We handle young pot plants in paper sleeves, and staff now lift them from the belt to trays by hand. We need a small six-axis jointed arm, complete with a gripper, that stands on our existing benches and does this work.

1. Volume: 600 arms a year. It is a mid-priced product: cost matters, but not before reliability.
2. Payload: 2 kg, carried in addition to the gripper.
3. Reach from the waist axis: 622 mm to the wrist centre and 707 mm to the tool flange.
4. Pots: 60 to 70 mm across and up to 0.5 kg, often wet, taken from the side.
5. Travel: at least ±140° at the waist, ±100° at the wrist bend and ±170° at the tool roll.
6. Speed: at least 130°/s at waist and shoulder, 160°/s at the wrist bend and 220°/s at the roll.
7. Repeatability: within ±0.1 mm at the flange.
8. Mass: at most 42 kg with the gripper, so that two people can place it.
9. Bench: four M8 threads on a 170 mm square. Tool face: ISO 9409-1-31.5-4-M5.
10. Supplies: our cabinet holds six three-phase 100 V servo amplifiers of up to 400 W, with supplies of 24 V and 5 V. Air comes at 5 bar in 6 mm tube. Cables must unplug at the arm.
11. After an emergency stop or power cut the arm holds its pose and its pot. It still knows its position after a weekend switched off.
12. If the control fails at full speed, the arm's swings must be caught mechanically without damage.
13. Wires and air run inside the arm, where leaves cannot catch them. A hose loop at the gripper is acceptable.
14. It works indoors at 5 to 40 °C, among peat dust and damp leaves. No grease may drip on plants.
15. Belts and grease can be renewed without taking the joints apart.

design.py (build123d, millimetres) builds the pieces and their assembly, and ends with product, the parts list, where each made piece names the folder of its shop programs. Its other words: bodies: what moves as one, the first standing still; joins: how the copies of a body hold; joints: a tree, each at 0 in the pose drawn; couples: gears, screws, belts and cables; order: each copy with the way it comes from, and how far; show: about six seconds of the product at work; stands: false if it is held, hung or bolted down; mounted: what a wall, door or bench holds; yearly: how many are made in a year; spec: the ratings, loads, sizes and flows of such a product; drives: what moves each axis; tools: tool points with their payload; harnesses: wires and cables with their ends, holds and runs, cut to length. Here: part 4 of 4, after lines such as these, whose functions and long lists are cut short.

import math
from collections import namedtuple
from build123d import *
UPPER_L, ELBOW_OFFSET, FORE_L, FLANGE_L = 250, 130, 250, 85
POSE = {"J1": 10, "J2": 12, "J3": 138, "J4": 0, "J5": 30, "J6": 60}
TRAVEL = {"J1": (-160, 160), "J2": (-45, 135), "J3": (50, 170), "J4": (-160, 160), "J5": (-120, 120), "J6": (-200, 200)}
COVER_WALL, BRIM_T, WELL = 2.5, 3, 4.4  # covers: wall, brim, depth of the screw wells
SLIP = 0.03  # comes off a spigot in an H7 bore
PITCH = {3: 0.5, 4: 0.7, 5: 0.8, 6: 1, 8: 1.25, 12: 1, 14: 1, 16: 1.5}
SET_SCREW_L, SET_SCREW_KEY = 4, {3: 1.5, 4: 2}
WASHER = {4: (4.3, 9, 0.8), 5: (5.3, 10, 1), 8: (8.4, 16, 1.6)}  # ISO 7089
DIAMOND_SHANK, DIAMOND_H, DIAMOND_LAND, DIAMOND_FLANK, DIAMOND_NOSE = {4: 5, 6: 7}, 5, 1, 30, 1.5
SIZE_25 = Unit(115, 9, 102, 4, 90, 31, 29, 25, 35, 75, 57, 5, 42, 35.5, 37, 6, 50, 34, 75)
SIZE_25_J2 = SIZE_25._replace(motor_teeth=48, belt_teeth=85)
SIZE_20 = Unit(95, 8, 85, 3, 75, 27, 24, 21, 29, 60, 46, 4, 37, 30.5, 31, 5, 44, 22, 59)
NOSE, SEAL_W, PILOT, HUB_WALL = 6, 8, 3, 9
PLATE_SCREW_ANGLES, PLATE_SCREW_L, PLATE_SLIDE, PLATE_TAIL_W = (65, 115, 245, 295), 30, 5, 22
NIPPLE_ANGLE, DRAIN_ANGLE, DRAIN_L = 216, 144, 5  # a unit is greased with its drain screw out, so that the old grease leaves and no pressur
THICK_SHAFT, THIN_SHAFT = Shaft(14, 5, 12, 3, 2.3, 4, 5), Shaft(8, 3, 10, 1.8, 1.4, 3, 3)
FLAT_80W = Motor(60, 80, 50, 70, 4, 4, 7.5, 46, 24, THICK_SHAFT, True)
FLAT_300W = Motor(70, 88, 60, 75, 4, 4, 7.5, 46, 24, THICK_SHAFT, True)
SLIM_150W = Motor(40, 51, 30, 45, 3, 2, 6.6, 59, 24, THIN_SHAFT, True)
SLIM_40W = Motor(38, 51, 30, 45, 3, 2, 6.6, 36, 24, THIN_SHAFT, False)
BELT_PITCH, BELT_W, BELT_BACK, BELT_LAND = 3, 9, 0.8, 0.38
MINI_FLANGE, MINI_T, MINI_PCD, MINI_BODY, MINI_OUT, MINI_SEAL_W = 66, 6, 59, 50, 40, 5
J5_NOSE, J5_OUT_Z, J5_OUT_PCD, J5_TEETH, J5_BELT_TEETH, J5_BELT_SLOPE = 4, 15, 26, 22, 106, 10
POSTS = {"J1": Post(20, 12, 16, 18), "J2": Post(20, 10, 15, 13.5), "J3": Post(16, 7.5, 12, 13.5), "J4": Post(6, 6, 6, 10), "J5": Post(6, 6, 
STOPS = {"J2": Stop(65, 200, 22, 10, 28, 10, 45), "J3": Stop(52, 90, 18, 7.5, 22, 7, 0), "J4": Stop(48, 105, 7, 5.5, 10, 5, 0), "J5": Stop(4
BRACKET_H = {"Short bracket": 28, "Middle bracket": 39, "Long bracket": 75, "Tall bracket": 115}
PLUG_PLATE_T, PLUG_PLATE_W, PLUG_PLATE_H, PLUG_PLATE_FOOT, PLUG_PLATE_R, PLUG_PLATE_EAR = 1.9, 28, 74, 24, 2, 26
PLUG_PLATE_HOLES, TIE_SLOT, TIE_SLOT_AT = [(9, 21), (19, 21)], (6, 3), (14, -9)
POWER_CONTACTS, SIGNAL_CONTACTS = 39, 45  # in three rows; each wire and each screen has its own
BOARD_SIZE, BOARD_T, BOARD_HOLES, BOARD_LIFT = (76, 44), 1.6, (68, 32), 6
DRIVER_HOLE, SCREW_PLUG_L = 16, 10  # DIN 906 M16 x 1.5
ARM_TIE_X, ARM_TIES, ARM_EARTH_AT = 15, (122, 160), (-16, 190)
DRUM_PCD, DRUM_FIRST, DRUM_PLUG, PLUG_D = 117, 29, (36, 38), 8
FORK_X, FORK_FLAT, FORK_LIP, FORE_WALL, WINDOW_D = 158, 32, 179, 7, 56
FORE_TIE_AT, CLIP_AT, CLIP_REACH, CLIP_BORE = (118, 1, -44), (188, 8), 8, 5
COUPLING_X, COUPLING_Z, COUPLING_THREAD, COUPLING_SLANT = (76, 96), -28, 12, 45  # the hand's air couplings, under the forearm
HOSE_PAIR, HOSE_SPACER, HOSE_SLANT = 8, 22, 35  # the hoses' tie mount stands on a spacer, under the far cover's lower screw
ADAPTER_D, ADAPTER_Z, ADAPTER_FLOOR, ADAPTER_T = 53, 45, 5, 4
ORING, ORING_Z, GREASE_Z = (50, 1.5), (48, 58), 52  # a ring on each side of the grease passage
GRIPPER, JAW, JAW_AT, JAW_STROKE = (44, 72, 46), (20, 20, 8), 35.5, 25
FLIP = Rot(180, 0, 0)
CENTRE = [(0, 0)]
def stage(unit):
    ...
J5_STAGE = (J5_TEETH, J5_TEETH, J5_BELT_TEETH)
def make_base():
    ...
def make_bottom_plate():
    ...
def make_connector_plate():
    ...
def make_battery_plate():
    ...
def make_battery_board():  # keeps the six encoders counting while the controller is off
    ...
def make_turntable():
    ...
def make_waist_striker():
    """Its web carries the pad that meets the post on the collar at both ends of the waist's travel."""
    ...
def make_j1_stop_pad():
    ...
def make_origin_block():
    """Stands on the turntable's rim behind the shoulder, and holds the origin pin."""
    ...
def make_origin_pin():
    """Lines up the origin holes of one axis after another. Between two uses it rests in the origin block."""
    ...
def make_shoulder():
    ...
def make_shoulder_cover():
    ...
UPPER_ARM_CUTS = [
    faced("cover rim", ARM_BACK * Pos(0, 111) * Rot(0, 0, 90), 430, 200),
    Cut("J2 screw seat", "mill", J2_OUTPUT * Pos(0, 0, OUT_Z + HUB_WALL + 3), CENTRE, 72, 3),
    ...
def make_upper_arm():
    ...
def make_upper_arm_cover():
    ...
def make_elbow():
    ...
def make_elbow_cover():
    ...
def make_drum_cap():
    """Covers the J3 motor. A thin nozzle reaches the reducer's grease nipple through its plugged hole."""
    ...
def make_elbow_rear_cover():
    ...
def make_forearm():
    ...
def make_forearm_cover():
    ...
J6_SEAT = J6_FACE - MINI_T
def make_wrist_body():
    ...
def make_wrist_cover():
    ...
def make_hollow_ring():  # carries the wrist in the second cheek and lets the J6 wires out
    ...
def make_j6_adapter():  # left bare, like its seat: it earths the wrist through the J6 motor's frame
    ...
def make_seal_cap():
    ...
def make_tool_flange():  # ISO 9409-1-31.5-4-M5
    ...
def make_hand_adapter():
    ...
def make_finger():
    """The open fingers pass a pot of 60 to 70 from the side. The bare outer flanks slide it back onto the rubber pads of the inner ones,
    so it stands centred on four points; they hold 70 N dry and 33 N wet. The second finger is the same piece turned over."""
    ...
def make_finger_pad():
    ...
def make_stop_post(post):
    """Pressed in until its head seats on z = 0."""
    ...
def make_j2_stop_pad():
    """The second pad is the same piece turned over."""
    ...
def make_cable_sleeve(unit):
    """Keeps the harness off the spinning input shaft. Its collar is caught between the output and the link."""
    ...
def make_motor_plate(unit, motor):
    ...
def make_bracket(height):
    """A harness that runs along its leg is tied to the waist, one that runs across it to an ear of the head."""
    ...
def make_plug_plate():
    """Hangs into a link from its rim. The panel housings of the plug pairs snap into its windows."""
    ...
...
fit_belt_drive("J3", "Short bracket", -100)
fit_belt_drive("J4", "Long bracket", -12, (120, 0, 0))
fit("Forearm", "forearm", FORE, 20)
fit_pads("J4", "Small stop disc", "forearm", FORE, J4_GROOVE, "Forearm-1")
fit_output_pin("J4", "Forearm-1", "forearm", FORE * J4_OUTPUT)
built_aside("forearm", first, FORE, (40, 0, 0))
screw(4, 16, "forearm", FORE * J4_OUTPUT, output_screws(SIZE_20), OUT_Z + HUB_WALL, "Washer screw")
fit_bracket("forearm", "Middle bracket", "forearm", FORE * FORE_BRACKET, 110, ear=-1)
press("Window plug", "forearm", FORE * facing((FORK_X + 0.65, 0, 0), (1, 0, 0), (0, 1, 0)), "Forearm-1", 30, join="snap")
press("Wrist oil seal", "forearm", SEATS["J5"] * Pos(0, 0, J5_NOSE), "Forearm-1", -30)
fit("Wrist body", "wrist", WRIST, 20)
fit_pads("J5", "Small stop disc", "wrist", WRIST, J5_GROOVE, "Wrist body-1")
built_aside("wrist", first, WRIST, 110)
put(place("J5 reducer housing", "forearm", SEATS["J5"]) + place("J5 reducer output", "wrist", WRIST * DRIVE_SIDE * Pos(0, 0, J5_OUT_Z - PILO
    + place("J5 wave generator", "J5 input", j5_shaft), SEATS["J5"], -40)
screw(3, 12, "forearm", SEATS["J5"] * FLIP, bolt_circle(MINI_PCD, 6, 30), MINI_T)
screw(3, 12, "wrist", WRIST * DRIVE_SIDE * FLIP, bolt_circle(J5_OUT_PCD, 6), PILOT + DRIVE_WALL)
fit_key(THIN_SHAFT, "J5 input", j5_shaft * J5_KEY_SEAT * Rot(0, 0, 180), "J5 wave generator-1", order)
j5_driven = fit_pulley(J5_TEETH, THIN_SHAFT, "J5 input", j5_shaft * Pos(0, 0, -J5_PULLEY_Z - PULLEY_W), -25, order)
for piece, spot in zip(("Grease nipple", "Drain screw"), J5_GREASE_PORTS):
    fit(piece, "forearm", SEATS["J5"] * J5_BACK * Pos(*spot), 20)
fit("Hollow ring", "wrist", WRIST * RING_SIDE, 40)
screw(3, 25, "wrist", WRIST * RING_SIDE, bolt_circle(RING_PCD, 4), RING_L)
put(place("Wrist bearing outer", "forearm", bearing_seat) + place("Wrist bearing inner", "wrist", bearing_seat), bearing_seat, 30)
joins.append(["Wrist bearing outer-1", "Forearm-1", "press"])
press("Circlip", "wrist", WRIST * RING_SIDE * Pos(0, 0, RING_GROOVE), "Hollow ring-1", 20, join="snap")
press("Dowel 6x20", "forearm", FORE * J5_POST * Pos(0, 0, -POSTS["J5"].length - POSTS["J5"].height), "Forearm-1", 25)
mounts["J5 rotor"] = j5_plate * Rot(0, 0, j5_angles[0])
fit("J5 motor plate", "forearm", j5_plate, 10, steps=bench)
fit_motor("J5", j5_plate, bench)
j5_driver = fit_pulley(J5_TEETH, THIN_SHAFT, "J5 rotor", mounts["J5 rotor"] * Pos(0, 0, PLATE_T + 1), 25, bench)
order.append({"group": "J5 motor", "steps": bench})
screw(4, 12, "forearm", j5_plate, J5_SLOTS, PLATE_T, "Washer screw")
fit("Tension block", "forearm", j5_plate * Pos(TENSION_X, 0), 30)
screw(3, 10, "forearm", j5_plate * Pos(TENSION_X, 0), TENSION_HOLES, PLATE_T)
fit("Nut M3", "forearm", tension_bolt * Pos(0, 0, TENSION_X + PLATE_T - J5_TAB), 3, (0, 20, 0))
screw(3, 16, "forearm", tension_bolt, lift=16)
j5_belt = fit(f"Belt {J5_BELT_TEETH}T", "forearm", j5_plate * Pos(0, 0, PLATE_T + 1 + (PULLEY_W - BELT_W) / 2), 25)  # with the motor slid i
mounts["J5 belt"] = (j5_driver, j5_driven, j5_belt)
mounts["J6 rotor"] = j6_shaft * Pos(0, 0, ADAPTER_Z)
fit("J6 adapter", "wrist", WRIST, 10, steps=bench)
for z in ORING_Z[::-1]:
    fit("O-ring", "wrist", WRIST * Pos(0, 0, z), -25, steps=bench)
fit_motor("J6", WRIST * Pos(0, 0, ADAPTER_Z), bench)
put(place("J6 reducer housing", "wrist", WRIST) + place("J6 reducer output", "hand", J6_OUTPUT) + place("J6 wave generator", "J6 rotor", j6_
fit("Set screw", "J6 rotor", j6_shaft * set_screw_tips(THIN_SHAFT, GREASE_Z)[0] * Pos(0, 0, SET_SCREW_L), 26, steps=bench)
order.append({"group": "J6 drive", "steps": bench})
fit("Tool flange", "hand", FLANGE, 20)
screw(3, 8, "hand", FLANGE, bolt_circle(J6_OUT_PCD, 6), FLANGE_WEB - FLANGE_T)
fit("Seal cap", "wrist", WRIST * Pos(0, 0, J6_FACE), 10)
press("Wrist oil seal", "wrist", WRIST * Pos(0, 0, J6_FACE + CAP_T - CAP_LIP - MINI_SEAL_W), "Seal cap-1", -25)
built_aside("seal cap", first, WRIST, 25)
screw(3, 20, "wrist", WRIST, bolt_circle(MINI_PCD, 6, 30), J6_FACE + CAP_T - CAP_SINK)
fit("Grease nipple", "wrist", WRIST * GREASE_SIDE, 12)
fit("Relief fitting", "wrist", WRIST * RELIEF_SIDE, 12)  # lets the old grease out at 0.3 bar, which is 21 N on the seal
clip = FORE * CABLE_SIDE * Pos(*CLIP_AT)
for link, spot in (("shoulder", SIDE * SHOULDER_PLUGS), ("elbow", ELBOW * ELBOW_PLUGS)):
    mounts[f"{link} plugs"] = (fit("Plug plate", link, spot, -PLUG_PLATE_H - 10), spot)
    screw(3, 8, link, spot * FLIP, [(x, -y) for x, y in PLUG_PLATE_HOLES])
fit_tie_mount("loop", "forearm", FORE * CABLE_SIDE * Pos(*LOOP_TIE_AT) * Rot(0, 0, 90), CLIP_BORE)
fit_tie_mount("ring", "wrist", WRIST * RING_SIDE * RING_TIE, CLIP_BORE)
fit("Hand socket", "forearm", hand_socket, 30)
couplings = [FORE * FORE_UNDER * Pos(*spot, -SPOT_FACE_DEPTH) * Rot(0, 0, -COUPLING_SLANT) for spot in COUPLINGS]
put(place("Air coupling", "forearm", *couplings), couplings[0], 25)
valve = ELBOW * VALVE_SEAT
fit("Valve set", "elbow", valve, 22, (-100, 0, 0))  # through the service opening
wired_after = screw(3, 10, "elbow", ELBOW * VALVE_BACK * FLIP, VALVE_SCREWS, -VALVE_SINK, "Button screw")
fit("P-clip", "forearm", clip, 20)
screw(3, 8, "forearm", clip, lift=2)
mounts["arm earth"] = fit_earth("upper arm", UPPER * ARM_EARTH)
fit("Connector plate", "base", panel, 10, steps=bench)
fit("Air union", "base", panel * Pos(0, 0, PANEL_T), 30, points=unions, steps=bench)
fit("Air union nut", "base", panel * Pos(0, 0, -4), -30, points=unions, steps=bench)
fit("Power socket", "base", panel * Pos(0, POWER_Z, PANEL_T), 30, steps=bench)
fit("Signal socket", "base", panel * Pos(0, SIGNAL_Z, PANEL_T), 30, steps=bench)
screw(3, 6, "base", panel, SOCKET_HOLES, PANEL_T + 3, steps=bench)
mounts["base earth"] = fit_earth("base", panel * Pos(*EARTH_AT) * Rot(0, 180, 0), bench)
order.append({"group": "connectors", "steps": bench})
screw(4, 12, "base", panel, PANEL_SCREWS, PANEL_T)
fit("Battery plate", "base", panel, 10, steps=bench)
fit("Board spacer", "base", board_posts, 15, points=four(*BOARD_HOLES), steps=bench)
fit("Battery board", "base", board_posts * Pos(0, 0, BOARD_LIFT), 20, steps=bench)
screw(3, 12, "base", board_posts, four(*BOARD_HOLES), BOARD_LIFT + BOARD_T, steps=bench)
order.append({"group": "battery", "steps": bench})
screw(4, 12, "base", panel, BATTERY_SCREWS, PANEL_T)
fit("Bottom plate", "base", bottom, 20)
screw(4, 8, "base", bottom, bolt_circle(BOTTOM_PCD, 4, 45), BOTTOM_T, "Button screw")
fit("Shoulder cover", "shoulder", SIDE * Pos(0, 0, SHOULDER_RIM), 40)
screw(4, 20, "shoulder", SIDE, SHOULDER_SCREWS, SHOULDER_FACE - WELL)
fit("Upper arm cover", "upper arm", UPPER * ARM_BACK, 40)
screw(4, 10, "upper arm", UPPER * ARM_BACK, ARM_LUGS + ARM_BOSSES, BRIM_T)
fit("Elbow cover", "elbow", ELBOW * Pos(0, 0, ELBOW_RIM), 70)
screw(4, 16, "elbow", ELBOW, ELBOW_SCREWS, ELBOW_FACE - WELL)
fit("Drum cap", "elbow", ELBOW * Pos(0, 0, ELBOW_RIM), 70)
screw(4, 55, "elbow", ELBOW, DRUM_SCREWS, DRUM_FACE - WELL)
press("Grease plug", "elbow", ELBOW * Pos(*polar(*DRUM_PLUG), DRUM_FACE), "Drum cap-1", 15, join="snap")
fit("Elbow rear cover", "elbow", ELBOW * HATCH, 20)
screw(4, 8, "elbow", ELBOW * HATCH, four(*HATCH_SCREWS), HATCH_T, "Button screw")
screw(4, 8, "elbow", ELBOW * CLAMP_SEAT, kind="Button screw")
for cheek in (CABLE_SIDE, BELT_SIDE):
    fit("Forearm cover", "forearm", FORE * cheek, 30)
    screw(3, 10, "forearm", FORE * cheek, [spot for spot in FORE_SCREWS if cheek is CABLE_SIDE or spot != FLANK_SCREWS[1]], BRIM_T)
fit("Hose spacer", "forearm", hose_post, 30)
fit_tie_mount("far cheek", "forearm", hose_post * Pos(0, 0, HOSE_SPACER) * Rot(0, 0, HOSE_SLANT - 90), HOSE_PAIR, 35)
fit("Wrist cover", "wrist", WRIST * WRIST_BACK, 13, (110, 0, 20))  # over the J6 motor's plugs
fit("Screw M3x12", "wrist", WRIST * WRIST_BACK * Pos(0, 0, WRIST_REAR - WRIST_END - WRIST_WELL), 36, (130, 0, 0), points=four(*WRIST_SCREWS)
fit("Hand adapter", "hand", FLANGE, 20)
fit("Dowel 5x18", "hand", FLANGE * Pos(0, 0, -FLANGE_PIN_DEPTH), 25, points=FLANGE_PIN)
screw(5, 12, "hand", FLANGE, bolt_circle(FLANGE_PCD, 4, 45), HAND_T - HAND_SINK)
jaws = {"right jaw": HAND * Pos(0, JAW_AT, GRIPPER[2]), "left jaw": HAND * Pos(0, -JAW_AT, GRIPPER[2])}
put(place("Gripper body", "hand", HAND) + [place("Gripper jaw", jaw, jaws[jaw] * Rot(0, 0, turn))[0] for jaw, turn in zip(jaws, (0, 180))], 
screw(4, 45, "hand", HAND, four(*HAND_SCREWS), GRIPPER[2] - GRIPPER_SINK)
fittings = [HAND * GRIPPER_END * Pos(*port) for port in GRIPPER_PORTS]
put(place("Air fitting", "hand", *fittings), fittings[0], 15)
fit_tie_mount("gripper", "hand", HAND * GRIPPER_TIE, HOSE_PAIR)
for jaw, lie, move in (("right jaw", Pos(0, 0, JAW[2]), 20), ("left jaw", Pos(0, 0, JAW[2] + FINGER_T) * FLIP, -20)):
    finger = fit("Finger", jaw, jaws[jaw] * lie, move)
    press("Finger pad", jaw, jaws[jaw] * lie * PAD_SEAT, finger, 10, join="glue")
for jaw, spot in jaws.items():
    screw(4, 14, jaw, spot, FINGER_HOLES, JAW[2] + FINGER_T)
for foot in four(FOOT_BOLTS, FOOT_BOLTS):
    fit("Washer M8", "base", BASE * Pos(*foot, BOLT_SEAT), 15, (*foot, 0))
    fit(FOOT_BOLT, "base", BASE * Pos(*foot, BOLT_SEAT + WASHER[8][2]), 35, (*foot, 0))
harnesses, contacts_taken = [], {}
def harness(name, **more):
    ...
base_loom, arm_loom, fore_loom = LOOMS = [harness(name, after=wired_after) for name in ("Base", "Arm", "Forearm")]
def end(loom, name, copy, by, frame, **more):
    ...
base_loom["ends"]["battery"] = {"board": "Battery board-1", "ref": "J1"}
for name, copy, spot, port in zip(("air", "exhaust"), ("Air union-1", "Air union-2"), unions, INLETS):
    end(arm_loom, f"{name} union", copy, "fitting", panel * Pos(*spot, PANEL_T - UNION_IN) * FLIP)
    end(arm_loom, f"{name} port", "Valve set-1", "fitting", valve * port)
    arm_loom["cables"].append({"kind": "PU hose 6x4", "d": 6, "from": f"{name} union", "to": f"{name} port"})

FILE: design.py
for k, (outlet, coupling) in enumerate(zip(OUTLETS, couplings), 1):
    end(fore_loom, f"outlet {k}", "Valve set-1", "fitting", valve * outlet)
    end(fore_loom, f"coupling {k}", f"Air coupling-{k}", "fitting", coupling * Pos(0, 0, -COUPLING_IN) * FLIP)
    fore_loom["cables"].append({"kind": "soft PU hose 4x2.5", "d": 4, "from": f"outlet {k}", "to": f"coupling {k}"})

for loom, names in zip(LOOMS, (("J1", "table"), ("J2", "arm low", "arm high", "J3"), ("J4", "forearm", "loop", "ring"))):
    for name in names:
        copy, spot = mounts[name]
        loom["holds"][name] = {"tie": copy, "at": at(spot), "along": way(spot)}
arm_loom["holds"]["plug plate"] = {"tie": mounts["elbow plugs"][0], "at": at(mounts["elbow plugs"][1], TIE_SLOT_AT[0], -PLUG_PLATE_W / 2 - 3, 3), "along": way(ELBOW, 0, 1, 0)}
fore_loom["holds"]["cheek"] = {"by": "P-clip-1", "at": at(clip, 0, -CLIP_REACH, CLIP_BORE / 2 + 1), "along": way(clip, 1, 0, 0)}
fore_loom["holds"]["wrist"] = {"tie": motors["J6"][3], "at": at(WRIST, 0, 23, ADAPTER_Z - motor_length(SLIM_40W) + 4), "along": way(WRIST)}


def via(frame, *points):
    return [at(frame, *point) for point in points]


def braided(*run):
    return {"via": list(run), "cover": "braid"}


base_loom["runs"] += [
    *[braided(name, length, *via(BASE, (-25, 0, 25)), "J1") for name, length in (("P1", 205), ("P2", 205), ("S1", 190), ("S2", 190))],  # with slack to draw the plates out and unplug them
    braided("battery", 240, *via(BASE, (-55, -35, 80), (-20, -15, 25)), "J1"),
    ["P2", 70, "base earth"],
    ["J1", 160, *via(BASE, (0, -20, 110), (35, -48, 160)), "M1"],
    ["J1", 110, *via(BASE, (15, -28, 112)), "E1"],
    ["J1", 258, "table"],
    ["table", 102, *via(SIDE, (2, 338, 18), (13, 299, 22)), "M2"],
    ["table", 140, *via(SIDE, (2, 340, 20), (10, 299, 55)), "E2"],
    *[["table", length, *via(SIDE, (42, 382, 44 - 7 * k)), f"X{k}"] for k, length in enumerate((160, 152, 150, 145, 145), 1)],
]
arm_loom["runs"] += [
    *[[f"X{k}", length, *via(SIDE, (128, 380, 85 - 7 * k), (108, 356, 68 - 2 * k)), "J2"] for k, length in enumerate((105, 105, 105, 110, 110), 1)],
    ["J2", 271, *via(UPPER, (0, 0, -60)), "arm low", ARM_TIES[1] - ARM_TIES[0], "arm high", 189, *via(UPPER, (0, UPPER_L, -70)), "J3"],
    ["arm high", 107, *via(UPPER, (-3, 200, -100), (-12, 220, -88)), "arm earth"],
    ["J3", 80, "M3"], ["J3", 90, "E3"],
    ["J3", 175, *via(ELBOW, (-14, 14, 34), (-38, 38, 15), (-48, 62, -25)), "valve"],
    ["J3", 110, *via(ELBOW, (-28, 12, 48)), "plug plate"],
    ["plug plate", 100, *via(ELBOW, (-86, 100, 42), (-106, 112, 38)), "M4"],
    ["plug plate", 124, *via(ELBOW, (-85, 100, 30), (-109, 122, 26)), "E4"],
    *[["J3", length, *via(ELBOW, (-20, 8, 38), (-68, 34, 24 - 10 * k)), f"Y{k}"] for k, length in enumerate((120, 135, 140), 1)],
]
fore_loom["runs"] += [
    *[[f"Y{k}", length, "J4"] for k, length in enumerate((75, 80, 80), 1)],
    *[[f"outlet {k}", 82, "J4"] for k in (1, 2)],
    braided("J4", 209, *via(FORE, (-8, 0, 0), (55, 2, -2)), "forearm"),  # a loose braid keeps the two air lines in the bundle, and off the brackets' edges
    ["forearm", 109, *via(FORE, (140, 6, 24), (132, -18, 52)), "M5"],
    ["forearm", 109, *via(FORE, (140, 10, 24), (130, -4, 52)), "E5"],
    ["forearm", 115, *via(FORE, (136, 24, 4), (100, 18, 12)), "hand"],
    *[["forearm", length, *via(FORE, (143, 26, -8 - 5 * k), (120, 49 - 5 * k, -20), (x + 3, 22, COUPLING_Z)), f"coupling {k}"] for k, (x, length) in enumerate(zip(COUPLING_X, (178, 152)), 1)],
    braided("forearm", 120, *via(FORE, (141, 14, 14), (143, 14, 44), (160, 8, 60)), "cheek"),
    braided("cheek", 72, *via(FORE, (202, -2, 58), (213, -16, 60), (203, -31, 63)), "loop"),
    braided("loop", 272, *via(FORE, (152, -24, 66), (139, 5, 67), (152, 30, 66), (185, 38, 65), (240, 36, 65), (274, 24, 65), (283, 0, 65), (272, -19, 65)), "ring"),
    ["ring", 90, *via(FORE, (243, -12, 63), (242, 0, 52), (245, 4, 36)), "wrist"],
    ["wrist", 28, "M6"], ["wrist", 55, "E6"],
]
# The air lines of 6 pass the ties of J1 loosely, so that they twist over their whole length. They end in the elbow:
# only the two soft lines of 4 cross J4, tied into the forearm's bundle, so that nothing can wind round them in the sleeve.
for name, side, lengths in (("air", -1, (529, 205)), ("exhaust", 1, (527, 200))):
    arm_loom["runs"] += [
        [f"{name} union", lengths[0], *via(BASE, (-30, -16 * side, 70), (0, -15 * side, 125), (0, -8.5 * side, 165), (0, -8.5 * side, 195), (0, -8.5 * side, 245)),
         *via(SIDE, (-8, 300, 11 * side), (-8, 345, 35 + 7 * side), (45, 372 - 4 * side, 76), (90, 356, 72)), "J2"],
        ["J3", lengths[1], *via(ELBOW, (-20 + 2 * side, 18 + 3 * side, 48), (-44 + 2 * side, 36 + 3 * side, 26), (-56 + 4 * side, 60, -22)), f"{name} port"]]
# The gripper's two hoses leave the couplings under the forearm. They are tied to the far cheek and to the gripper, so no pull reaches a fitting.
# Between the ties they hang as one loop, which winds onto the gripper above its fingers. They are of soft polyurethane, rated for a bend radius of 8.
hoses = harness("Gripper hoses")
for name in ("far cheek", "gripper"):
    copy, spot = mounts[name]
    hoses["holds"][name] = {"tie": copy, "at": at(spot), "along": way(spot)}
hoses["runs"].append(["far cheek", 560, *via(WRIST, (-105, -130, 40), (-140, -190, 125), (-60, -100, 125)), "gripper"])
for k, (coupling, fitting, lengths) in enumerate(zip(couplings, fittings, ((125, 60), (105, 60))), 1):
    end(hoses, f"coupling {k}", f"Air coupling-{k}", "fitting", coupling * FITTING_MOUTH)
    end(hoses, f"port {k}", f"Air fitting-{k}", "fitting", fitting * FITTING_MOUTH)
    hoses["runs"] += [[f"coupling {k}", lengths[0], *via(FORE, (135 + 4 * k, -40 - 5 * k, -84)), "far cheek"], ["gripper", lengths[1], f"port {k}"]]
    hoses["cables"].append({"kind": "grey soft PU hose 4x2.5", "d": 4, "from": f"coupling {k}", "to": f"port {k}"})

# ================================================================ pieces
WHITE = "#f1f1ec paint"
IVORY = "#f1f1ec plastic"
NATURAL = "#e4dfc8 plastic"
MADE = {
    ("aluminium A356", WHITE): ["Base", "Shoulder", "Upper arm", "Elbow", "Forearm", "Wrist body"],  # in the T6 temper
    ("aluminium A356", "aluminium"): list(PLATE_NAMES.values()),  # their bare feet lead the motors' heat into the links
    ("aluminium 6061-T6", WHITE): ["Turntable", "Waist striker", "Origin block"],
    ("stainless steel 303", WHITE): ["Origin pin"],
    ("aluminium 5052-H32", WHITE): ["Elbow rear cover"],
    ("ABS", IVORY): ["Shoulder cover", "Upper arm cover", "Elbow cover", "Drum cap", "Forearm cover", "Wrist cover"],
    ("steel DC01", WHITE): ["Connector plate", "Battery plate"],
    ("steel DC01", "zinc steel"): ["Bottom plate", "J5 motor plate", "Tension block"],
    ("steel DC01", "grey paint"): [*BRACKET_H, "Plug plate"],  # tumbled and powder coated, as the harness is tied straight to them
    ("acetal (POM)", "white plastic"): ["Large cable sleeve", "Small cable sleeve"],
    ("stainless steel 303", "stainless steel"): ["Hollow ring", "Tool flange"],
    ("aluminium 6061-T6", "aluminium"): ["J6 adapter", "Finger"],
    ("rubber NBR", "black rubber"): ["Finger pad"],
    ("steel C45", "blackened steel"): ["J1 stop post", "J2 stop post", "J3 stop post"],
    ("TPU", NATURAL): ["J1 stop pad", "J2 stop pad"],  # 60 Shore D
    ("aluminium 6061-T6", "#1b1b1d anodised"): ["Seal cap", "Hand adapter"],
    ("FR4", "green plastic"): ["Battery board"],
}
pieces = {name: {"folder": name.lower().replace(" ", "_"), "material": material, "finish": finish} for (material, finish), names in MADE.items() for name in names}


def buy(piece, name, material, finish, grams, tapped=(), male=None):
    pieces[piece] = {"bought": name, "material": material, "finish": finish, "grams": grams}
    if tapped or male:
        pieces[piece]["threads"] = threads(tapped) + ([{"male": True, "d": male[0], "pitch": PITCH[male[0]], "from": [0, 0, 0], "to": [0, 0, -male[1]]}] if male else [])


for joint, title, grams in (("J1", "25, 100 to 1, 67 N m", (1428, 420, 200)), ("J2", "25, high-torque type, 160 to 1, 87 N m", (1428, 420, 200)),
                            ("J3", "20, high-torque type, 80 to 1, 44 N m", (938, 276, 120)), ("J4", "20, 50 to 1, 25 N m", (938, 276, 120))):
    size = DRIVES[joint].unit
    title = f"strain wave reducer with crossed roller bearing, hollow rear-flange unit {title}, bore {size.bore}"
    buy(f"{joint} reducer housing", title, "alloy steel", "grey steel", grams[0], housing_threads(size))
    buy(f"{joint} reducer output", title, "bearing steel", "bright steel", grams[1], output_threads(size))
    buy(f"{joint} wave generator", title, "alloy steel", "bright steel", grams[2], input_threads(size))
title = "strain wave reducer with crossed roller bearing, flat unit 14 with input shaft, 100 to 1, 7.8 N m"
buy("J5 reducer housing", title, "alloy steel", "grey steel", 185, J5_HOUSING_THREADS)
buy("J5 reducer output", title, "bearing steel", "bright steel", 100, J5_OUTPUT_THREADS)
buy("J5 wave generator", title, "alloy steel", "bright steel", 35)
title = "strain wave reducer with crossed roller bearing, gearhead 11, 80 to 1, 5 N m"
buy("J6 reducer housing", title, "alloy steel", "grey steel", 155)
buy("J6 reducer output", title, "bearing steel", "bright steel", 60, J6_OUTPUT_THREADS)
buy("J6 wave generator", title, "alloy steel", "bright steel", 40, J6_HUB_THREAD)
for size, title, grams in ((FLAT_80W, "AC servo motor 80 W 100 V 2.2 A, 60 frame, 0.51 N m at 1500 rpm, 6000 rpm top, keyed shaft, 24 V spring brake, absolute encoder", (740, 215, 330, 70)),
                           (FLAT_300W, "AC servo motor 300 W 100 V 3.7 A, 70 frame, 0.955 N m at 3000 rpm, 6000 rpm top, keyed shaft, 24 V spring brake 1 N m, absolute encoder", (980, 285, 440, 90)),
                           (SLIM_150W, "AC servo motor 150 W 100 V 2.2 A, 40 frame, 0.477 N m at 3000 rpm, 6000 rpm top, keyed shaft, 24 V spring brake 0.48 N m, absolute encoder", (490, 135, 185, 45)),
                           (SLIM_40W, "AC servo motor 40 W 100 V 0.8 A, 38 frame, 0.127 N m at 3000 rpm, 5000 rpm top, keyed and sealed shaft, 24 V spring brake 0.16 N m, absolute encoder", (235, 70, 170, 40))):
    for part, material, finish, mass in zip(("stator", "rotor", "brake", "encoder"), ("steel", "steel", "steel", "PBT"), ("black paint", "bright steel", "grey steel", "#a02020 plastic"), grams):
        buy(f"{MOTOR_NAMES[size]} {part}", title, material, finish, mass)
for size, shaft, grams in ((SIZE_25, THICK_SHAFT, 19), (SIZE_25_J2, THICK_SHAFT, 44), (SIZE_20, THIN_SHAFT, 9)):
    buy(f"Pulley {size.motor_teeth}T", f"timing pulley HTD 3M, {size.motor_teeth} teeth, one flange, bore {shaft.d} with keyway {shaft.key} and two M{shaft.screw} holes", "aluminium 6061", "aluminium", grams,
        set_screw_threads(size.motor_teeth, shaft))
for size, shaft, grams in ((SIZE_25, THICK_SHAFT, (32, 40, 2.1)), (SIZE_20, THIN_SHAFT, (24, 30, 0.66))):
    buy(f"Pulley {size.teeth}T", f"timing pulley HTD 3M, {size.teeth} teeth, one flange, bore {size.bore} with four screw holes", "aluminium 6061", "aluminium", grams[0])
    buy(f"Key {shaft.key}x{shaft.key_l}", f"parallel key DIN6885 A {shaft.key} x {shaft.key} x {shaft.key_l}, steel C45", "steel C45", "bright steel", grams[2])
    buy(f"{UNIT_NAMES[size]} oil seal", f"rotary shaft seal {size.out} x {size.body} x {SEAL_W}, nbr", "rubber NBR", "black rubber", grams[1])
for count in (SIZE_25.belt_teeth, SIZE_25_J2.belt_teeth, SIZE_20.belt_teeth, J5_BELT_TEETH):
    buy(f"Belt {count}T", f"timing belt HTD 3M, 9 wide, endless, {count * BELT_PITCH} long", "rubber", "black rubber", round(0.06 * count, 1))
    pieces[f"Belt {count}T"]["flexible"] = True
buy("Wrist oil seal", "rotary shaft seal 40 x 50 x 5, nbr", "rubber NBR", "black rubber", 8)
buy("Wrist bearing outer", "thin section bearing 50 x 65 x 7, radial, sealed, C3 clearance", "bearing steel", "ground steel", 28)
buy("Wrist bearing inner", "thin section bearing 50 x 65 x 7, radial, sealed, C3 clearance", "bearing steel", "ground steel", 23)
buy("Circlip", "shaft circlip DIN 471 50 x 2", "spring steel", "blackened steel", 10)
pieces["Circlip"]["flexible"] = True
buy("Grease nipple", "cone-head lubricator M6, straight, with ball check", "steel", "zinc steel", 3.1, male=(6, 5.5))
buy("Drain screw", f"sealing screw M6 x {DRAIN_L}, button head with a nitrile ring under it", "steel", "zinc steel", 2.4, male=(6, DRAIN_L))
buy("Relief fitting", "grease relief fitting M6, opens at 0.3 bar", "steel", "zinc steel", 2.2, male=(6, 5.5))
buy("Board spacer", "nylon spacer sleeve 3.2 x 6 x 6", "PA6", "white plastic", 0.2)
buy("Hose spacer", f"aluminium spacer sleeve 3.2 x 6 x {HOSE_SPACER}", "aluminium", "aluminium", 1.2)
for piece, size, grams in (("Large stop disc", STOPS["J3"], 3.1), ("Small stop disc", STOPS["J4"], 0.45)):
    buy(piece, f"polyurethane bumper disc {size.pad} x {size.thick}, 60 Shore D", "polyurethane", NATURAL, grams)
for size, grams in ((4, 0.8), (6, 2.2)):
    buy(f"Diamond pin {size}x{DIAMOND_SHANK[size] + DIAMOND_H}", f"diamond locating pin, hardened and ground, shank {size} r6 x {DIAMOND_SHANK[size]}, head {size - SLIP} x {DIAMOND_H}",
        "tool steel", "bright steel", grams)
buy("Screw plug", "taper screw plug DIN906 M16x1.5, steel, hexagon socket 8", "mild steel S235", "zinc steel", 12.4, male=(DRIVER_HOLE, SCREW_PLUG_L))
buy("Tie mount", "nylon saddle mount for a cable tie, screw-on, M3", "PA6", "black plastic", 0.5)
buy("Window plug", "rubber blanking plug 56", "rubber NBR", "black rubber", 9)
buy("Grease plug", "rubber blanking plug 8", "rubber NBR", "black rubber", 0.4)
buy("Lock washer", "serrated lock washer, outside teeth, for M4", "spring steel", "zinc steel", 0.15)
buy("P-clip", "nylon P-clip 5, M3", "PA6", "black plastic", 0.5)
buy("Power socket", f"rectangular bulkhead connector, {POWER_CONTACTS} contacts, 250 V 10 A, keyed A, for a hood with locking levers", "aluminium", "dark grey paint", 95)
buy("Signal socket", f"rectangular bulkhead connector, {SIGNAL_CONTACTS} contacts, 50 V 2 A, keyed B, for a screened hood with locking levers", "aluminium", "dark grey paint", 95)
buy("Air union", "push-in bulkhead union, 6 mm tube, M14x1", "brass", "nickel", 22, male=(14, 16))
buy("Air union nut", "panel nut M14x1", "brass", "nickel", 3, [holes(Pos(0, 0, 4), CENTRE, 14, 4)])
buy("Hand socket", "circular connector M12 A, 12 pins, screw-in M16, 30 V 1.5 A, ten of them on a header behind", "brass", "blackened steel", 22, male=(16, 10))
buy("Valve set", "solenoid valve 5/2, two solenoids 24 V 0.5 W, on a manifold with push-in couplings, 7 bar", "aluminium", "light grey paint", 70, VALVE_THREADS)
title = "pneumatic parallel gripper, air cylinder with twin pistons, 60 N, 50 mm stroke, jaws on crossed roller guides for 10 N m"
buy("Gripper body", title, "aluminium", "#1b1b1d anodised", 380, GRIPPER_THREADS)
buy("Gripper jaw", title, "steel", "bright steel", 70, JAW_THREADS)
buy("Air fitting", "all-metal pneumatic angle fitting M5, push-in for 4 mm tube, 16 bar", "brass", "nickel", 9, male=(5, 4))
buy("Air coupling", "push-in bulkhead union with a swivelling angle, 4 mm tube, M12x1, 16 bar", "brass", "nickel", 26, male=(COUPLING_THREAD, COUPLING_GRIP))
for size, length, grams in ((4, 12, 2.5), (4, 16, 2.9), (4, PLATE_SCREW_L, 4.2), (5, 16, 4.7)):
    buy(f"Washer screw M{size}x{length}", f"socket cap screw M{size} x {length} with captive washer, ISO 10644, 12.9", "alloy steel", "blackened steel", grams, male=(size, length - WASHER[size][2]))
pieces["O-ring"] = {"bought": f"ORING {ORING[0]}x{ORING[1]}"}
pieces["Set screw"] = {"bought": f"ISO4026 M3x{SET_SCREW_L}"}

for name in places:
    for kind, standard in (("Screw ", "ISO4762 "), ("Button screw ", "ISO7380 "), ("Set screw ", "ISO4026 "), ("Nut ", "ISO4032 "), ("Washer ", "ISO7089 "), ("Dowel ", "ISO2338 ")):
        if name.startswith(kind) and name not in pieces:
            pieces[name] = {"bought": name.replace(kind, standard), "finish": "blackened steel" if "crew" in kind else "bright steel"}
pieces[FOOT_BOLT]["finish"] = "zinc steel"

# ================================================================ joints and drives
LINKS = ["base", "shoulder", "upper arm", "elbow", "forearm", "wrist", "hand"]
AXES = {"J1": SEATS["J1"], "J2": SEATS["J2"], "J3": SEATS["J3"], "J4": SEATS["J4"], "J5": SEATS["J5"] * FLIP, "J6": WRIST * Pos(0, 0, J6_SEAT)}
EFFICIENCY, OVERLOAD = 0.7, 3
REDUCER_LIMITS = {"J1": (67, 157), "J2": (87, 229), "J3": (44, 96), "J4": (25, 56), "J5": (7.8, 28), "J6": (5, 10)}  # rated and peak, N m
# Each amplifier limits its motor's current to what the reducer bears.
joints, couples, drives = [], [], []
for (joint, drive), fixed, moving in zip(DRIVES.items(), LINKS, LINKS[1:]):
    shaft = "J6 rotor" if joint == "J6" else f"{joint} input"
    hinge = {"type": "hinge", "at": at(AXES[joint]), "axis": way(AXES[joint])}
    joints += [{"name": joint, "on": fixed, "moves": moving, **hinge, "range": [limit - POSE[joint] for limit in TRAVEL[joint]]}, {"name": shaft, "on": drive.carrier, "moves": shaft, **hinge}]
    couples.append({"follows": shaft, "drive": joint, "ratio": drive.ratio * (1 if drive.carrier == moving else -1), "between": [f"{joint} wave generator-1", f"{joint} reducer {'housing' if drive.carrier == moving else 'output'}-1"], "unit": True})
    if joint != "J6":
        driver, driven, belt = mounts[f"{joint} belt"]
        joints.append({"name": f"{joint} rotor", "on": drive.carrier, "moves": f"{joint} rotor", **hinge, "at": at(motors[joint][0])})
        couples.append({"follows": f"{joint} rotor", "drive": shaft, "between": [driver, driven], "belt": belt})
    torque = drive.torque * drive.ratio * EFFICIENCY * (drive.unit.teeth / drive.unit.motor_teeth if drive.unit else 1)
    drives.append({"joint": joint, "by": list(motors[joint][1:3]), "rated": round(min(torque, REDUCER_LIMITS[joint][0]), 1),
                   "peak": round(min(OVERLOAD * torque, REDUCER_LIMITS[joint][1]), 1), "speed": drive.speed, "brake": bool(drive.motor.brake)})
for copy, (jaw, spot), inward in zip((1, 2), jaws.items(), (-1, 1)):
    joints.append({"name": jaw, "type": "slide", "on": "hand", "moves": jaw, "at": at(spot), "axis": way(spot, 0, inward, 0), "range": [0, JAW_STROKE]})
    drives.append({"joint": jaw, "by": ["Gripper body-1", f"Gripper jaw-{copy}"], "rated": 60, "peak": 60, "speed": 80})


def copies(piece, shape):
    return [frame * shape for frame in places[piece]]


if __name__ == "__main__":
    assembly = Compound(children=[
        *copies("Base", make_base()),  # Base
        *copies("Large cable sleeve", make_cable_sleeve(SIZE_25)),  # Large cable sleeve
        *copies("Turntable", make_turntable()),  # Turntable
        *copies("Long bracket", make_bracket(BRACKET_H["Long bracket"])),  # Long bracket
        *copies("Shoulder", make_shoulder()),  # Shoulder
        *copies("Large motor plate", make_motor_plate(SIZE_25, FLAT_80W)),  # Large motor plate
        *copies("Tall bracket", make_bracket(BRACKET_H["Tall bracket"])),  # Tall bracket
        *copies("Waist striker", make_waist_striker()),  # Waist striker
        *copies("Origin block", make_origin_block()),  # Origin block
        *copies("Origin pin", make_origin_pin()),  # Origin pin
        *copies("J2 motor plate", make_motor_plate(SIZE_25_J2, FLAT_300W)),  # J2 motor plate
        *copies("Short bracket", make_bracket(BRACKET_H["Short bracket"])),  # Short bracket
        *copies("Upper arm", make_upper_arm()),  # Upper arm
        *copies("Middle bracket", make_bracket(BRACKET_H["Middle bracket"])),  # Middle bracket
        *copies("Elbow", make_elbow()),  # Elbow
        *copies("Small cable sleeve", make_cable_sleeve(SIZE_20)),  # Small cable sleeve
        *copies("Small motor plate", make_motor_plate(SIZE_20, SLIM_150W)),  # Small motor plate
        *copies("Forearm", make_forearm()),  # Forearm
        *copies("Wrist body", make_wrist_body()),  # Wrist body
        *copies("Hollow ring", make_hollow_ring()),  # Hollow ring
        *copies("J5 motor plate", make_j5_motor_plate()),  # J5 motor plate
        *copies("Tension block", make_tension_block()),  # Tension block
        *copies("J6 adapter", make_j6_adapter()),  # J6 adapter
        *copies("Tool flange", make_tool_flange()),  # Tool flange
        *copies("Seal cap", make_seal_cap()),  # Seal cap
        *copies("Plug plate", make_plug_plate()),  # Plug plate
        *copies("Connector plate", make_connector_plate()),  # Connector plate
        *copies("Battery plate", make_battery_plate()),  # Battery plate
        *copies("Battery board", make_battery_board()),  # Battery board
        *copies("Bottom plate", make_bottom_plate()),  # Bottom plate
        *copies("Shoulder cover", make_shoulder_cover()),  # Shoulder cover
        *copies("Upper arm cover", make_upper_arm_cover()),  # Upper arm cover
        *copies("Elbow cover", make_elbow_cover()),  # Elbow cover
        *copies("Drum cap", make_drum_cap()),  # Drum cap
        *copies("Elbow rear cover", make_elbow_rear_cover()),  # Elbow rear cover
        *copies("Forearm cover", make_forearm_cover()),  # Forearm cover
        *copies("Wrist cover", make_wrist_cover()),  # Wrist cover
        *copies("Hand adapter", make_hand_adapter()),  # Hand adapter
        *copies("Finger", make_finger()),  # Finger
        *copies("Finger pad", make_finger_pad()),  # Finger pad
        *copies("J1 stop post", make_stop_post(POSTS["J1"])),  # J1 stop post
        *copies("J2 stop post", make_stop_post(POSTS["J2"])),  # J2 stop post
        *copies("J3 stop post", make_stop_post(POSTS["J3"])),  # J3 stop post
        *copies("J1 stop pad", make_j1_stop_pad()),  # J1 stop pad
        *copies("J2 stop pad", make_j2_stop_pad()),  # J2 stop pad
        *copies("Large stop disc", make_stop_disc(STOPS["J3"])),  # Large stop disc
        *copies("Small stop disc", make_stop_disc(STOPS["J4"])),  # Small stop disc
        *copies("Screw plug", make_screw_plug()),  # Screw plug
        *copies("J1 reducer housing", make_reducer_housing(SIZE_25)),  # J1 reducer housing
        *copies("J1 reducer output", make_reducer_output(SIZE_25)),  # J1 reducer output
        *copies("J1 wave generator", make_reducer_input(SIZE_25)),  # J1 wave generator
        *copies("Large oil seal", make_oil_seal(SIZE_25.out, SIZE_25.body, SEAL_W)),  # Large oil seal
        *copies("Grease nipple", make_grease_nipple()),  # Grease nipple
        *copies("Drain screw", make_screw(6, DRAIN_L, button=True)),  # Drain screw
        *copies("Relief fitting", make_relief_fitting()),  # Relief fitting
        *copies("Pulley 50T", make_hollow_pulley(SIZE_25)),  # Pulley 50T
        *copies("Belt 75T", make_belt(stage(SIZE_25))),  # Belt 75T
        *copies("Flat servo stator", make_motor_stator(FLAT_80W)),  # Flat servo stator
        *copies("Flat servo rotor", make_motor_rotor(FLAT_80W)),  # Flat servo rotor
        *copies("Flat servo encoder", make_motor_encoder(FLAT_80W)),  # Flat servo encoder
        *copies("Flat servo brake", make_motor_brake(FLAT_80W)),  # Flat servo brake
        *copies("Pulley 34T", make_shaft_pulley(SIZE_25.motor_teeth, THICK_SHAFT)),  # Pulley 34T
        *copies("Key 5x12", make_key(THICK_SHAFT)),  # Key 5x12
        *copies("Key 3x10", make_key(THIN_SHAFT)),  # Key 3x10
        *copies("J2 reducer housing", make_reducer_housing(SIZE_25)),  # J2 reducer housing
        *copies("J2 reducer output", make_reducer_output(SIZE_25)),  # J2 reducer output
        *copies("J2 wave generator", make_reducer_input(SIZE_25)),  # J2 wave generator
        *copies("Belt 85T", make_belt(stage(SIZE_25_J2))),  # Belt 85T
        *copies("Shoulder servo stator", make_motor_stator(FLAT_300W)),  # Shoulder servo stator
        *copies("Shoulder servo rotor", make_motor_rotor(FLAT_300W)),  # Shoulder servo rotor
        *copies("Shoulder servo encoder", make_motor_encoder(FLAT_300W)),  # Shoulder servo encoder
        *copies("Shoulder servo brake", make_motor_brake(FLAT_300W)),  # Shoulder servo brake
        *copies("Pulley 48T", make_shaft_pulley(SIZE_25_J2.motor_teeth, THICK_SHAFT)),  # Pulley 48T
        *copies("J3 reducer housing", make_reducer_housing(SIZE_20)),  # J3 reducer housing
        *copies("J3 reducer output", make_reducer_output(SIZE_20)),  # J3 reducer output
        *copies("J3 wave generator", make_reducer_input(SIZE_20)),  # J3 wave generator
        *copies("Small oil seal", make_oil_seal(SIZE_20.out, SIZE_20.body, SEAL_W)),  # Small oil seal
        *copies("J4 reducer housing", make_reducer_housing(SIZE_20)),  # J4 reducer housing
        *copies("J4 reducer output", make_reducer_output(SIZE_20)),  # J4 reducer output
        *copies("J4 wave generator", make_reducer_input(SIZE_20)),  # J4 wave generator
        *copies("Pulley 44T", make_hollow_pulley(SIZE_20)),  # Pulley 44T
        *copies("Belt 59T", make_belt(stage(SIZE_20))),  # Belt 59T
        *copies("Elbow servo stator", make_motor_stator(SLIM_150W)),  # Elbow servo stator
        *copies("Elbow servo rotor", make_motor_rotor(SLIM_150W)),  # Elbow servo rotor
        *copies("Elbow servo encoder", make_motor_encoder(SLIM_150W)),  # Elbow servo encoder
        *copies("Elbow servo brake", make_motor_brake(SLIM_150W)),  # Elbow servo brake
        *copies("Pulley 22T", make_shaft_pulley(J5_TEETH, THIN_SHAFT)),  # Pulley 22T
        *copies("Wrist servo stator", make_motor_stator(SLIM_40W)),  # Wrist servo stator
        *copies("Wrist servo rotor", make_motor_rotor(SLIM_40W)),  # Wrist servo rotor
        *copies("Wrist servo encoder", make_motor_encoder(SLIM_40W)),  # Wrist servo encoder
        *copies("Wrist servo brake", make_motor_brake(SLIM_40W)),  # Wrist servo brake
        *copies("Window plug", make_plug(WINDOW_D, FORE_WALL + 2, 1.5)),  # Window plug
        *copies("Wrist oil seal", make_oil_seal(MINI_OUT, MINI_BODY, MINI_SEAL_W)),  # Wrist oil seal
        *copies("J5 reducer housing", make_j5_housing()),  # J5 reducer housing
        *copies("J5 reducer output", make_j5_output()),  # J5 reducer output
        *copies("J5 wave generator", make_j5_input()),  # J5 wave generator
        *copies("Wrist bearing outer", make_bearing_ring(inner=False)),  # Wrist bearing outer
        *copies("Wrist bearing inner", make_bearing_ring(inner=True)),  # Wrist bearing inner
        *copies("Circlip", make_circlip()),  # Circlip

        *copies("Belt 106T", make_belt(J5_STAGE)),  # Belt 106T
        *copies("O-ring", make_o_ring()),  # O-ring
        *copies("J6 reducer housing", make_j6_housing()),  # J6 reducer housing
        *copies("J6 reducer output", make_j6_output()),  # J6 reducer output
        *copies("J6 wave generator", make_j6_wave_generator()),  # J6 wave generator
        *copies("Hand socket", make_hand_socket()),  # Hand socket
        *copies("Valve set", make_valve_set()),  # Valve set
        *copies("P-clip", make_p_clip()),  # P-clip
        *copies("Tie mount", make_tie_mount()),  # Tie mount
        *copies("Lock washer", make_lock_washer()),  # Lock washer
        *copies("Air union", make_air_union()),  # Air union
        *copies("Air union nut", make_union_nut()),  # Air union nut
        *copies("Power socket", make_machine_socket(POWER_CONTACTS, (-20, -8))),  # Power socket
        *copies("Signal socket", make_machine_socket(SIGNAL_CONTACTS, (2, 14))),  # Signal socket
        *copies("Board spacer", make_spacer(3.2, 6, BOARD_LIFT)),  # Board spacer
        *copies("Hose spacer", make_spacer(3.2, 6, HOSE_SPACER)),  # Hose spacer
        *copies("Grease plug", make_plug(PLUG_D, COVER_WALL, 0.4)),  # Grease plug
        *copies("Gripper body", make_gripper_body()),  # Gripper body
        *copies("Gripper jaw", make_gripper_jaw()),  # Gripper jaw
        *copies("Air fitting", make_air_fitting()),  # Air fitting
        *copies("Air coupling", make_air_coupling()),  # Air coupling
        *copies("Button screw M3x10", make_screw(3, 10, button=True)),  # Button screw M3x10
        *copies("Button screw M3x35", make_screw(3, 35, button=True)),  # Button screw M3x35
        *copies("Button screw M3x8", make_screw(3, 8, button=True)),  # Button screw M3x8
        *copies("Button screw M4x8", make_screw(4, 8, button=True)),  # Button screw M4x8
        *copies("Diamond pin 4x10", make_diamond_pin(4)),  # Diamond pin 4x10
        *copies("Diamond pin 6x12", make_diamond_pin(6)),  # Diamond pin 6x12
        *copies("Dowel 5x18", make_dowel(5, 18)),  # Dowel 5x18
        *copies("Dowel 6x12", make_dowel(6, 12)),  # Dowel 6x12
        *copies("Dowel 6x16", make_dowel(6, 16)),  # Dowel 6x16
        *copies("Dowel 6x20", make_dowel(6, 20)),  # Dowel 6x20
        *copies("Nut M3", make_nut_m3()),  # Nut M3
        *copies("Screw M3x10", make_screw(3, 10)),  # Screw M3x10
        *copies("Screw M3x12", make_screw(3, 12)),  # Screw M3x12
        *copies("Screw M3x16", make_screw(3, 16)),  # Screw M3x16
        *copies("Screw M3x20", make_screw(3, 20)),  # Screw M3x20
        *copies("Screw M3x25", make_screw(3, 25)),  # Screw M3x25
        *copies("Screw M3x6", make_screw(3, 6)),  # Screw M3x6
        *copies("Screw M3x8", make_screw(3, 8)),  # Screw M3x8
        *copies("Screw M4x10", make_screw(4, 10)),  # Screw M4x10
        *copies("Screw M4x12", make_screw(4, 12)),  # Screw M4x12
        *copies("Screw M4x14", make_screw(4, 14)),  # Screw M4x14
        *copies("Screw M4x16", make_screw(4, 16)),  # Screw M4x16
        *copies("Screw M4x20", make_screw(4, 20)),  # Screw M4x20
        *copies("Screw M4x45", make_screw(4, 45)),  # Screw M4x45
        *copies("Screw M4x55", make_screw(4, 55)),  # Screw M4x55
        *copies("Screw M4x6", make_screw(4, 6)),  # Screw M4x6
        *copies("Screw M5x12", make_screw(5, 12)),  # Screw M5x12
        *copies("Screw M6x16", make_screw(6, 16)),  # Screw M6x16
        *copies("Screw M8x25", make_screw(8, 25)),  # Screw M8x25
        *copies("Set screw", make_set_screw(3, SET_SCREW_L)),  # Set screw
        *copies("Set screw M3x3", make_set_screw(3, 3)),  # Set screw M3x3
        *copies("Set screw M4x5", make_set_screw(4, 5)),  # Set screw M4x5
        *copies("Washer M8", make_washer(8)),  # Washer M8
        *copies("Washer screw M4x12", make_washer_screw(4, 12)),  # Washer screw M4x12
        *copies("Washer screw M4x30", make_washer_screw(4, PLATE_SCREW_L)),  # Washer screw M4x30
        *copies("Washer screw M4x16", make_washer_screw(4, 16)),  # Washer screw M4x16
        *copies("Washer screw M5x16", make_washer_screw(5, 16)),  # Washer screw M5x16
    ])

product = {
    "name": "Six-axis industrial robot arm, 2 kg",
    "yearly": 600,
    "pieces": pieces,
    "bodies": bodies,
    "joins": joins,
    "joints": joints,
    "couples": couples,
    "drives": drives,
    "tools": [{"on": "Tool flange-1", "at": at(FLANGE), "payload_kg": 2}],
    "harnesses": harnesses,
    "order": order,
    "show": [
        {"move": {"J1": -57, "J2": 38.5, "J3": -31.5, "J5": -7, "J6": 90}, "seconds": 1.1},
        {"move": {"J1": -45}, "seconds": 0.6},
        {"move": {"right jaw": 13, "left jaw": 13}, "seconds": 0.3},
        {"move": {"J2": 25, "J3": -34.5, "J5": 9.5}, "seconds": 0.5},
        {"move": {"J1": 120}, "seconds": 1.7},
        {"move": {"J2": 38.5, "J3": -31.5, "J5": -7}, "seconds": 0.5},
        {"move": {"right jaw": 0, "left jaw": 0}, "seconds": 0.3},
        {"move": {"J1": 108}, "seconds": 0.5},
        {"move": {"J1": 50, "J2": 0, "J3": -60, "J4": 90, "J5": -70, "J6": 0}, "seconds": 1},
        {"move": {"J1": 0, "J3": 0, "J4": 0, "J5": 0}, "seconds": 0.9},
    ],
    "stands": False,
    "mounted": ["Base-1", *[f"{FOOT_BOLT}-{k + 1}" for k in range(4)]],
    "spec": {"grams": 36900, "mates": [["Tool flange-1", "PCD 31.5"]]},
}
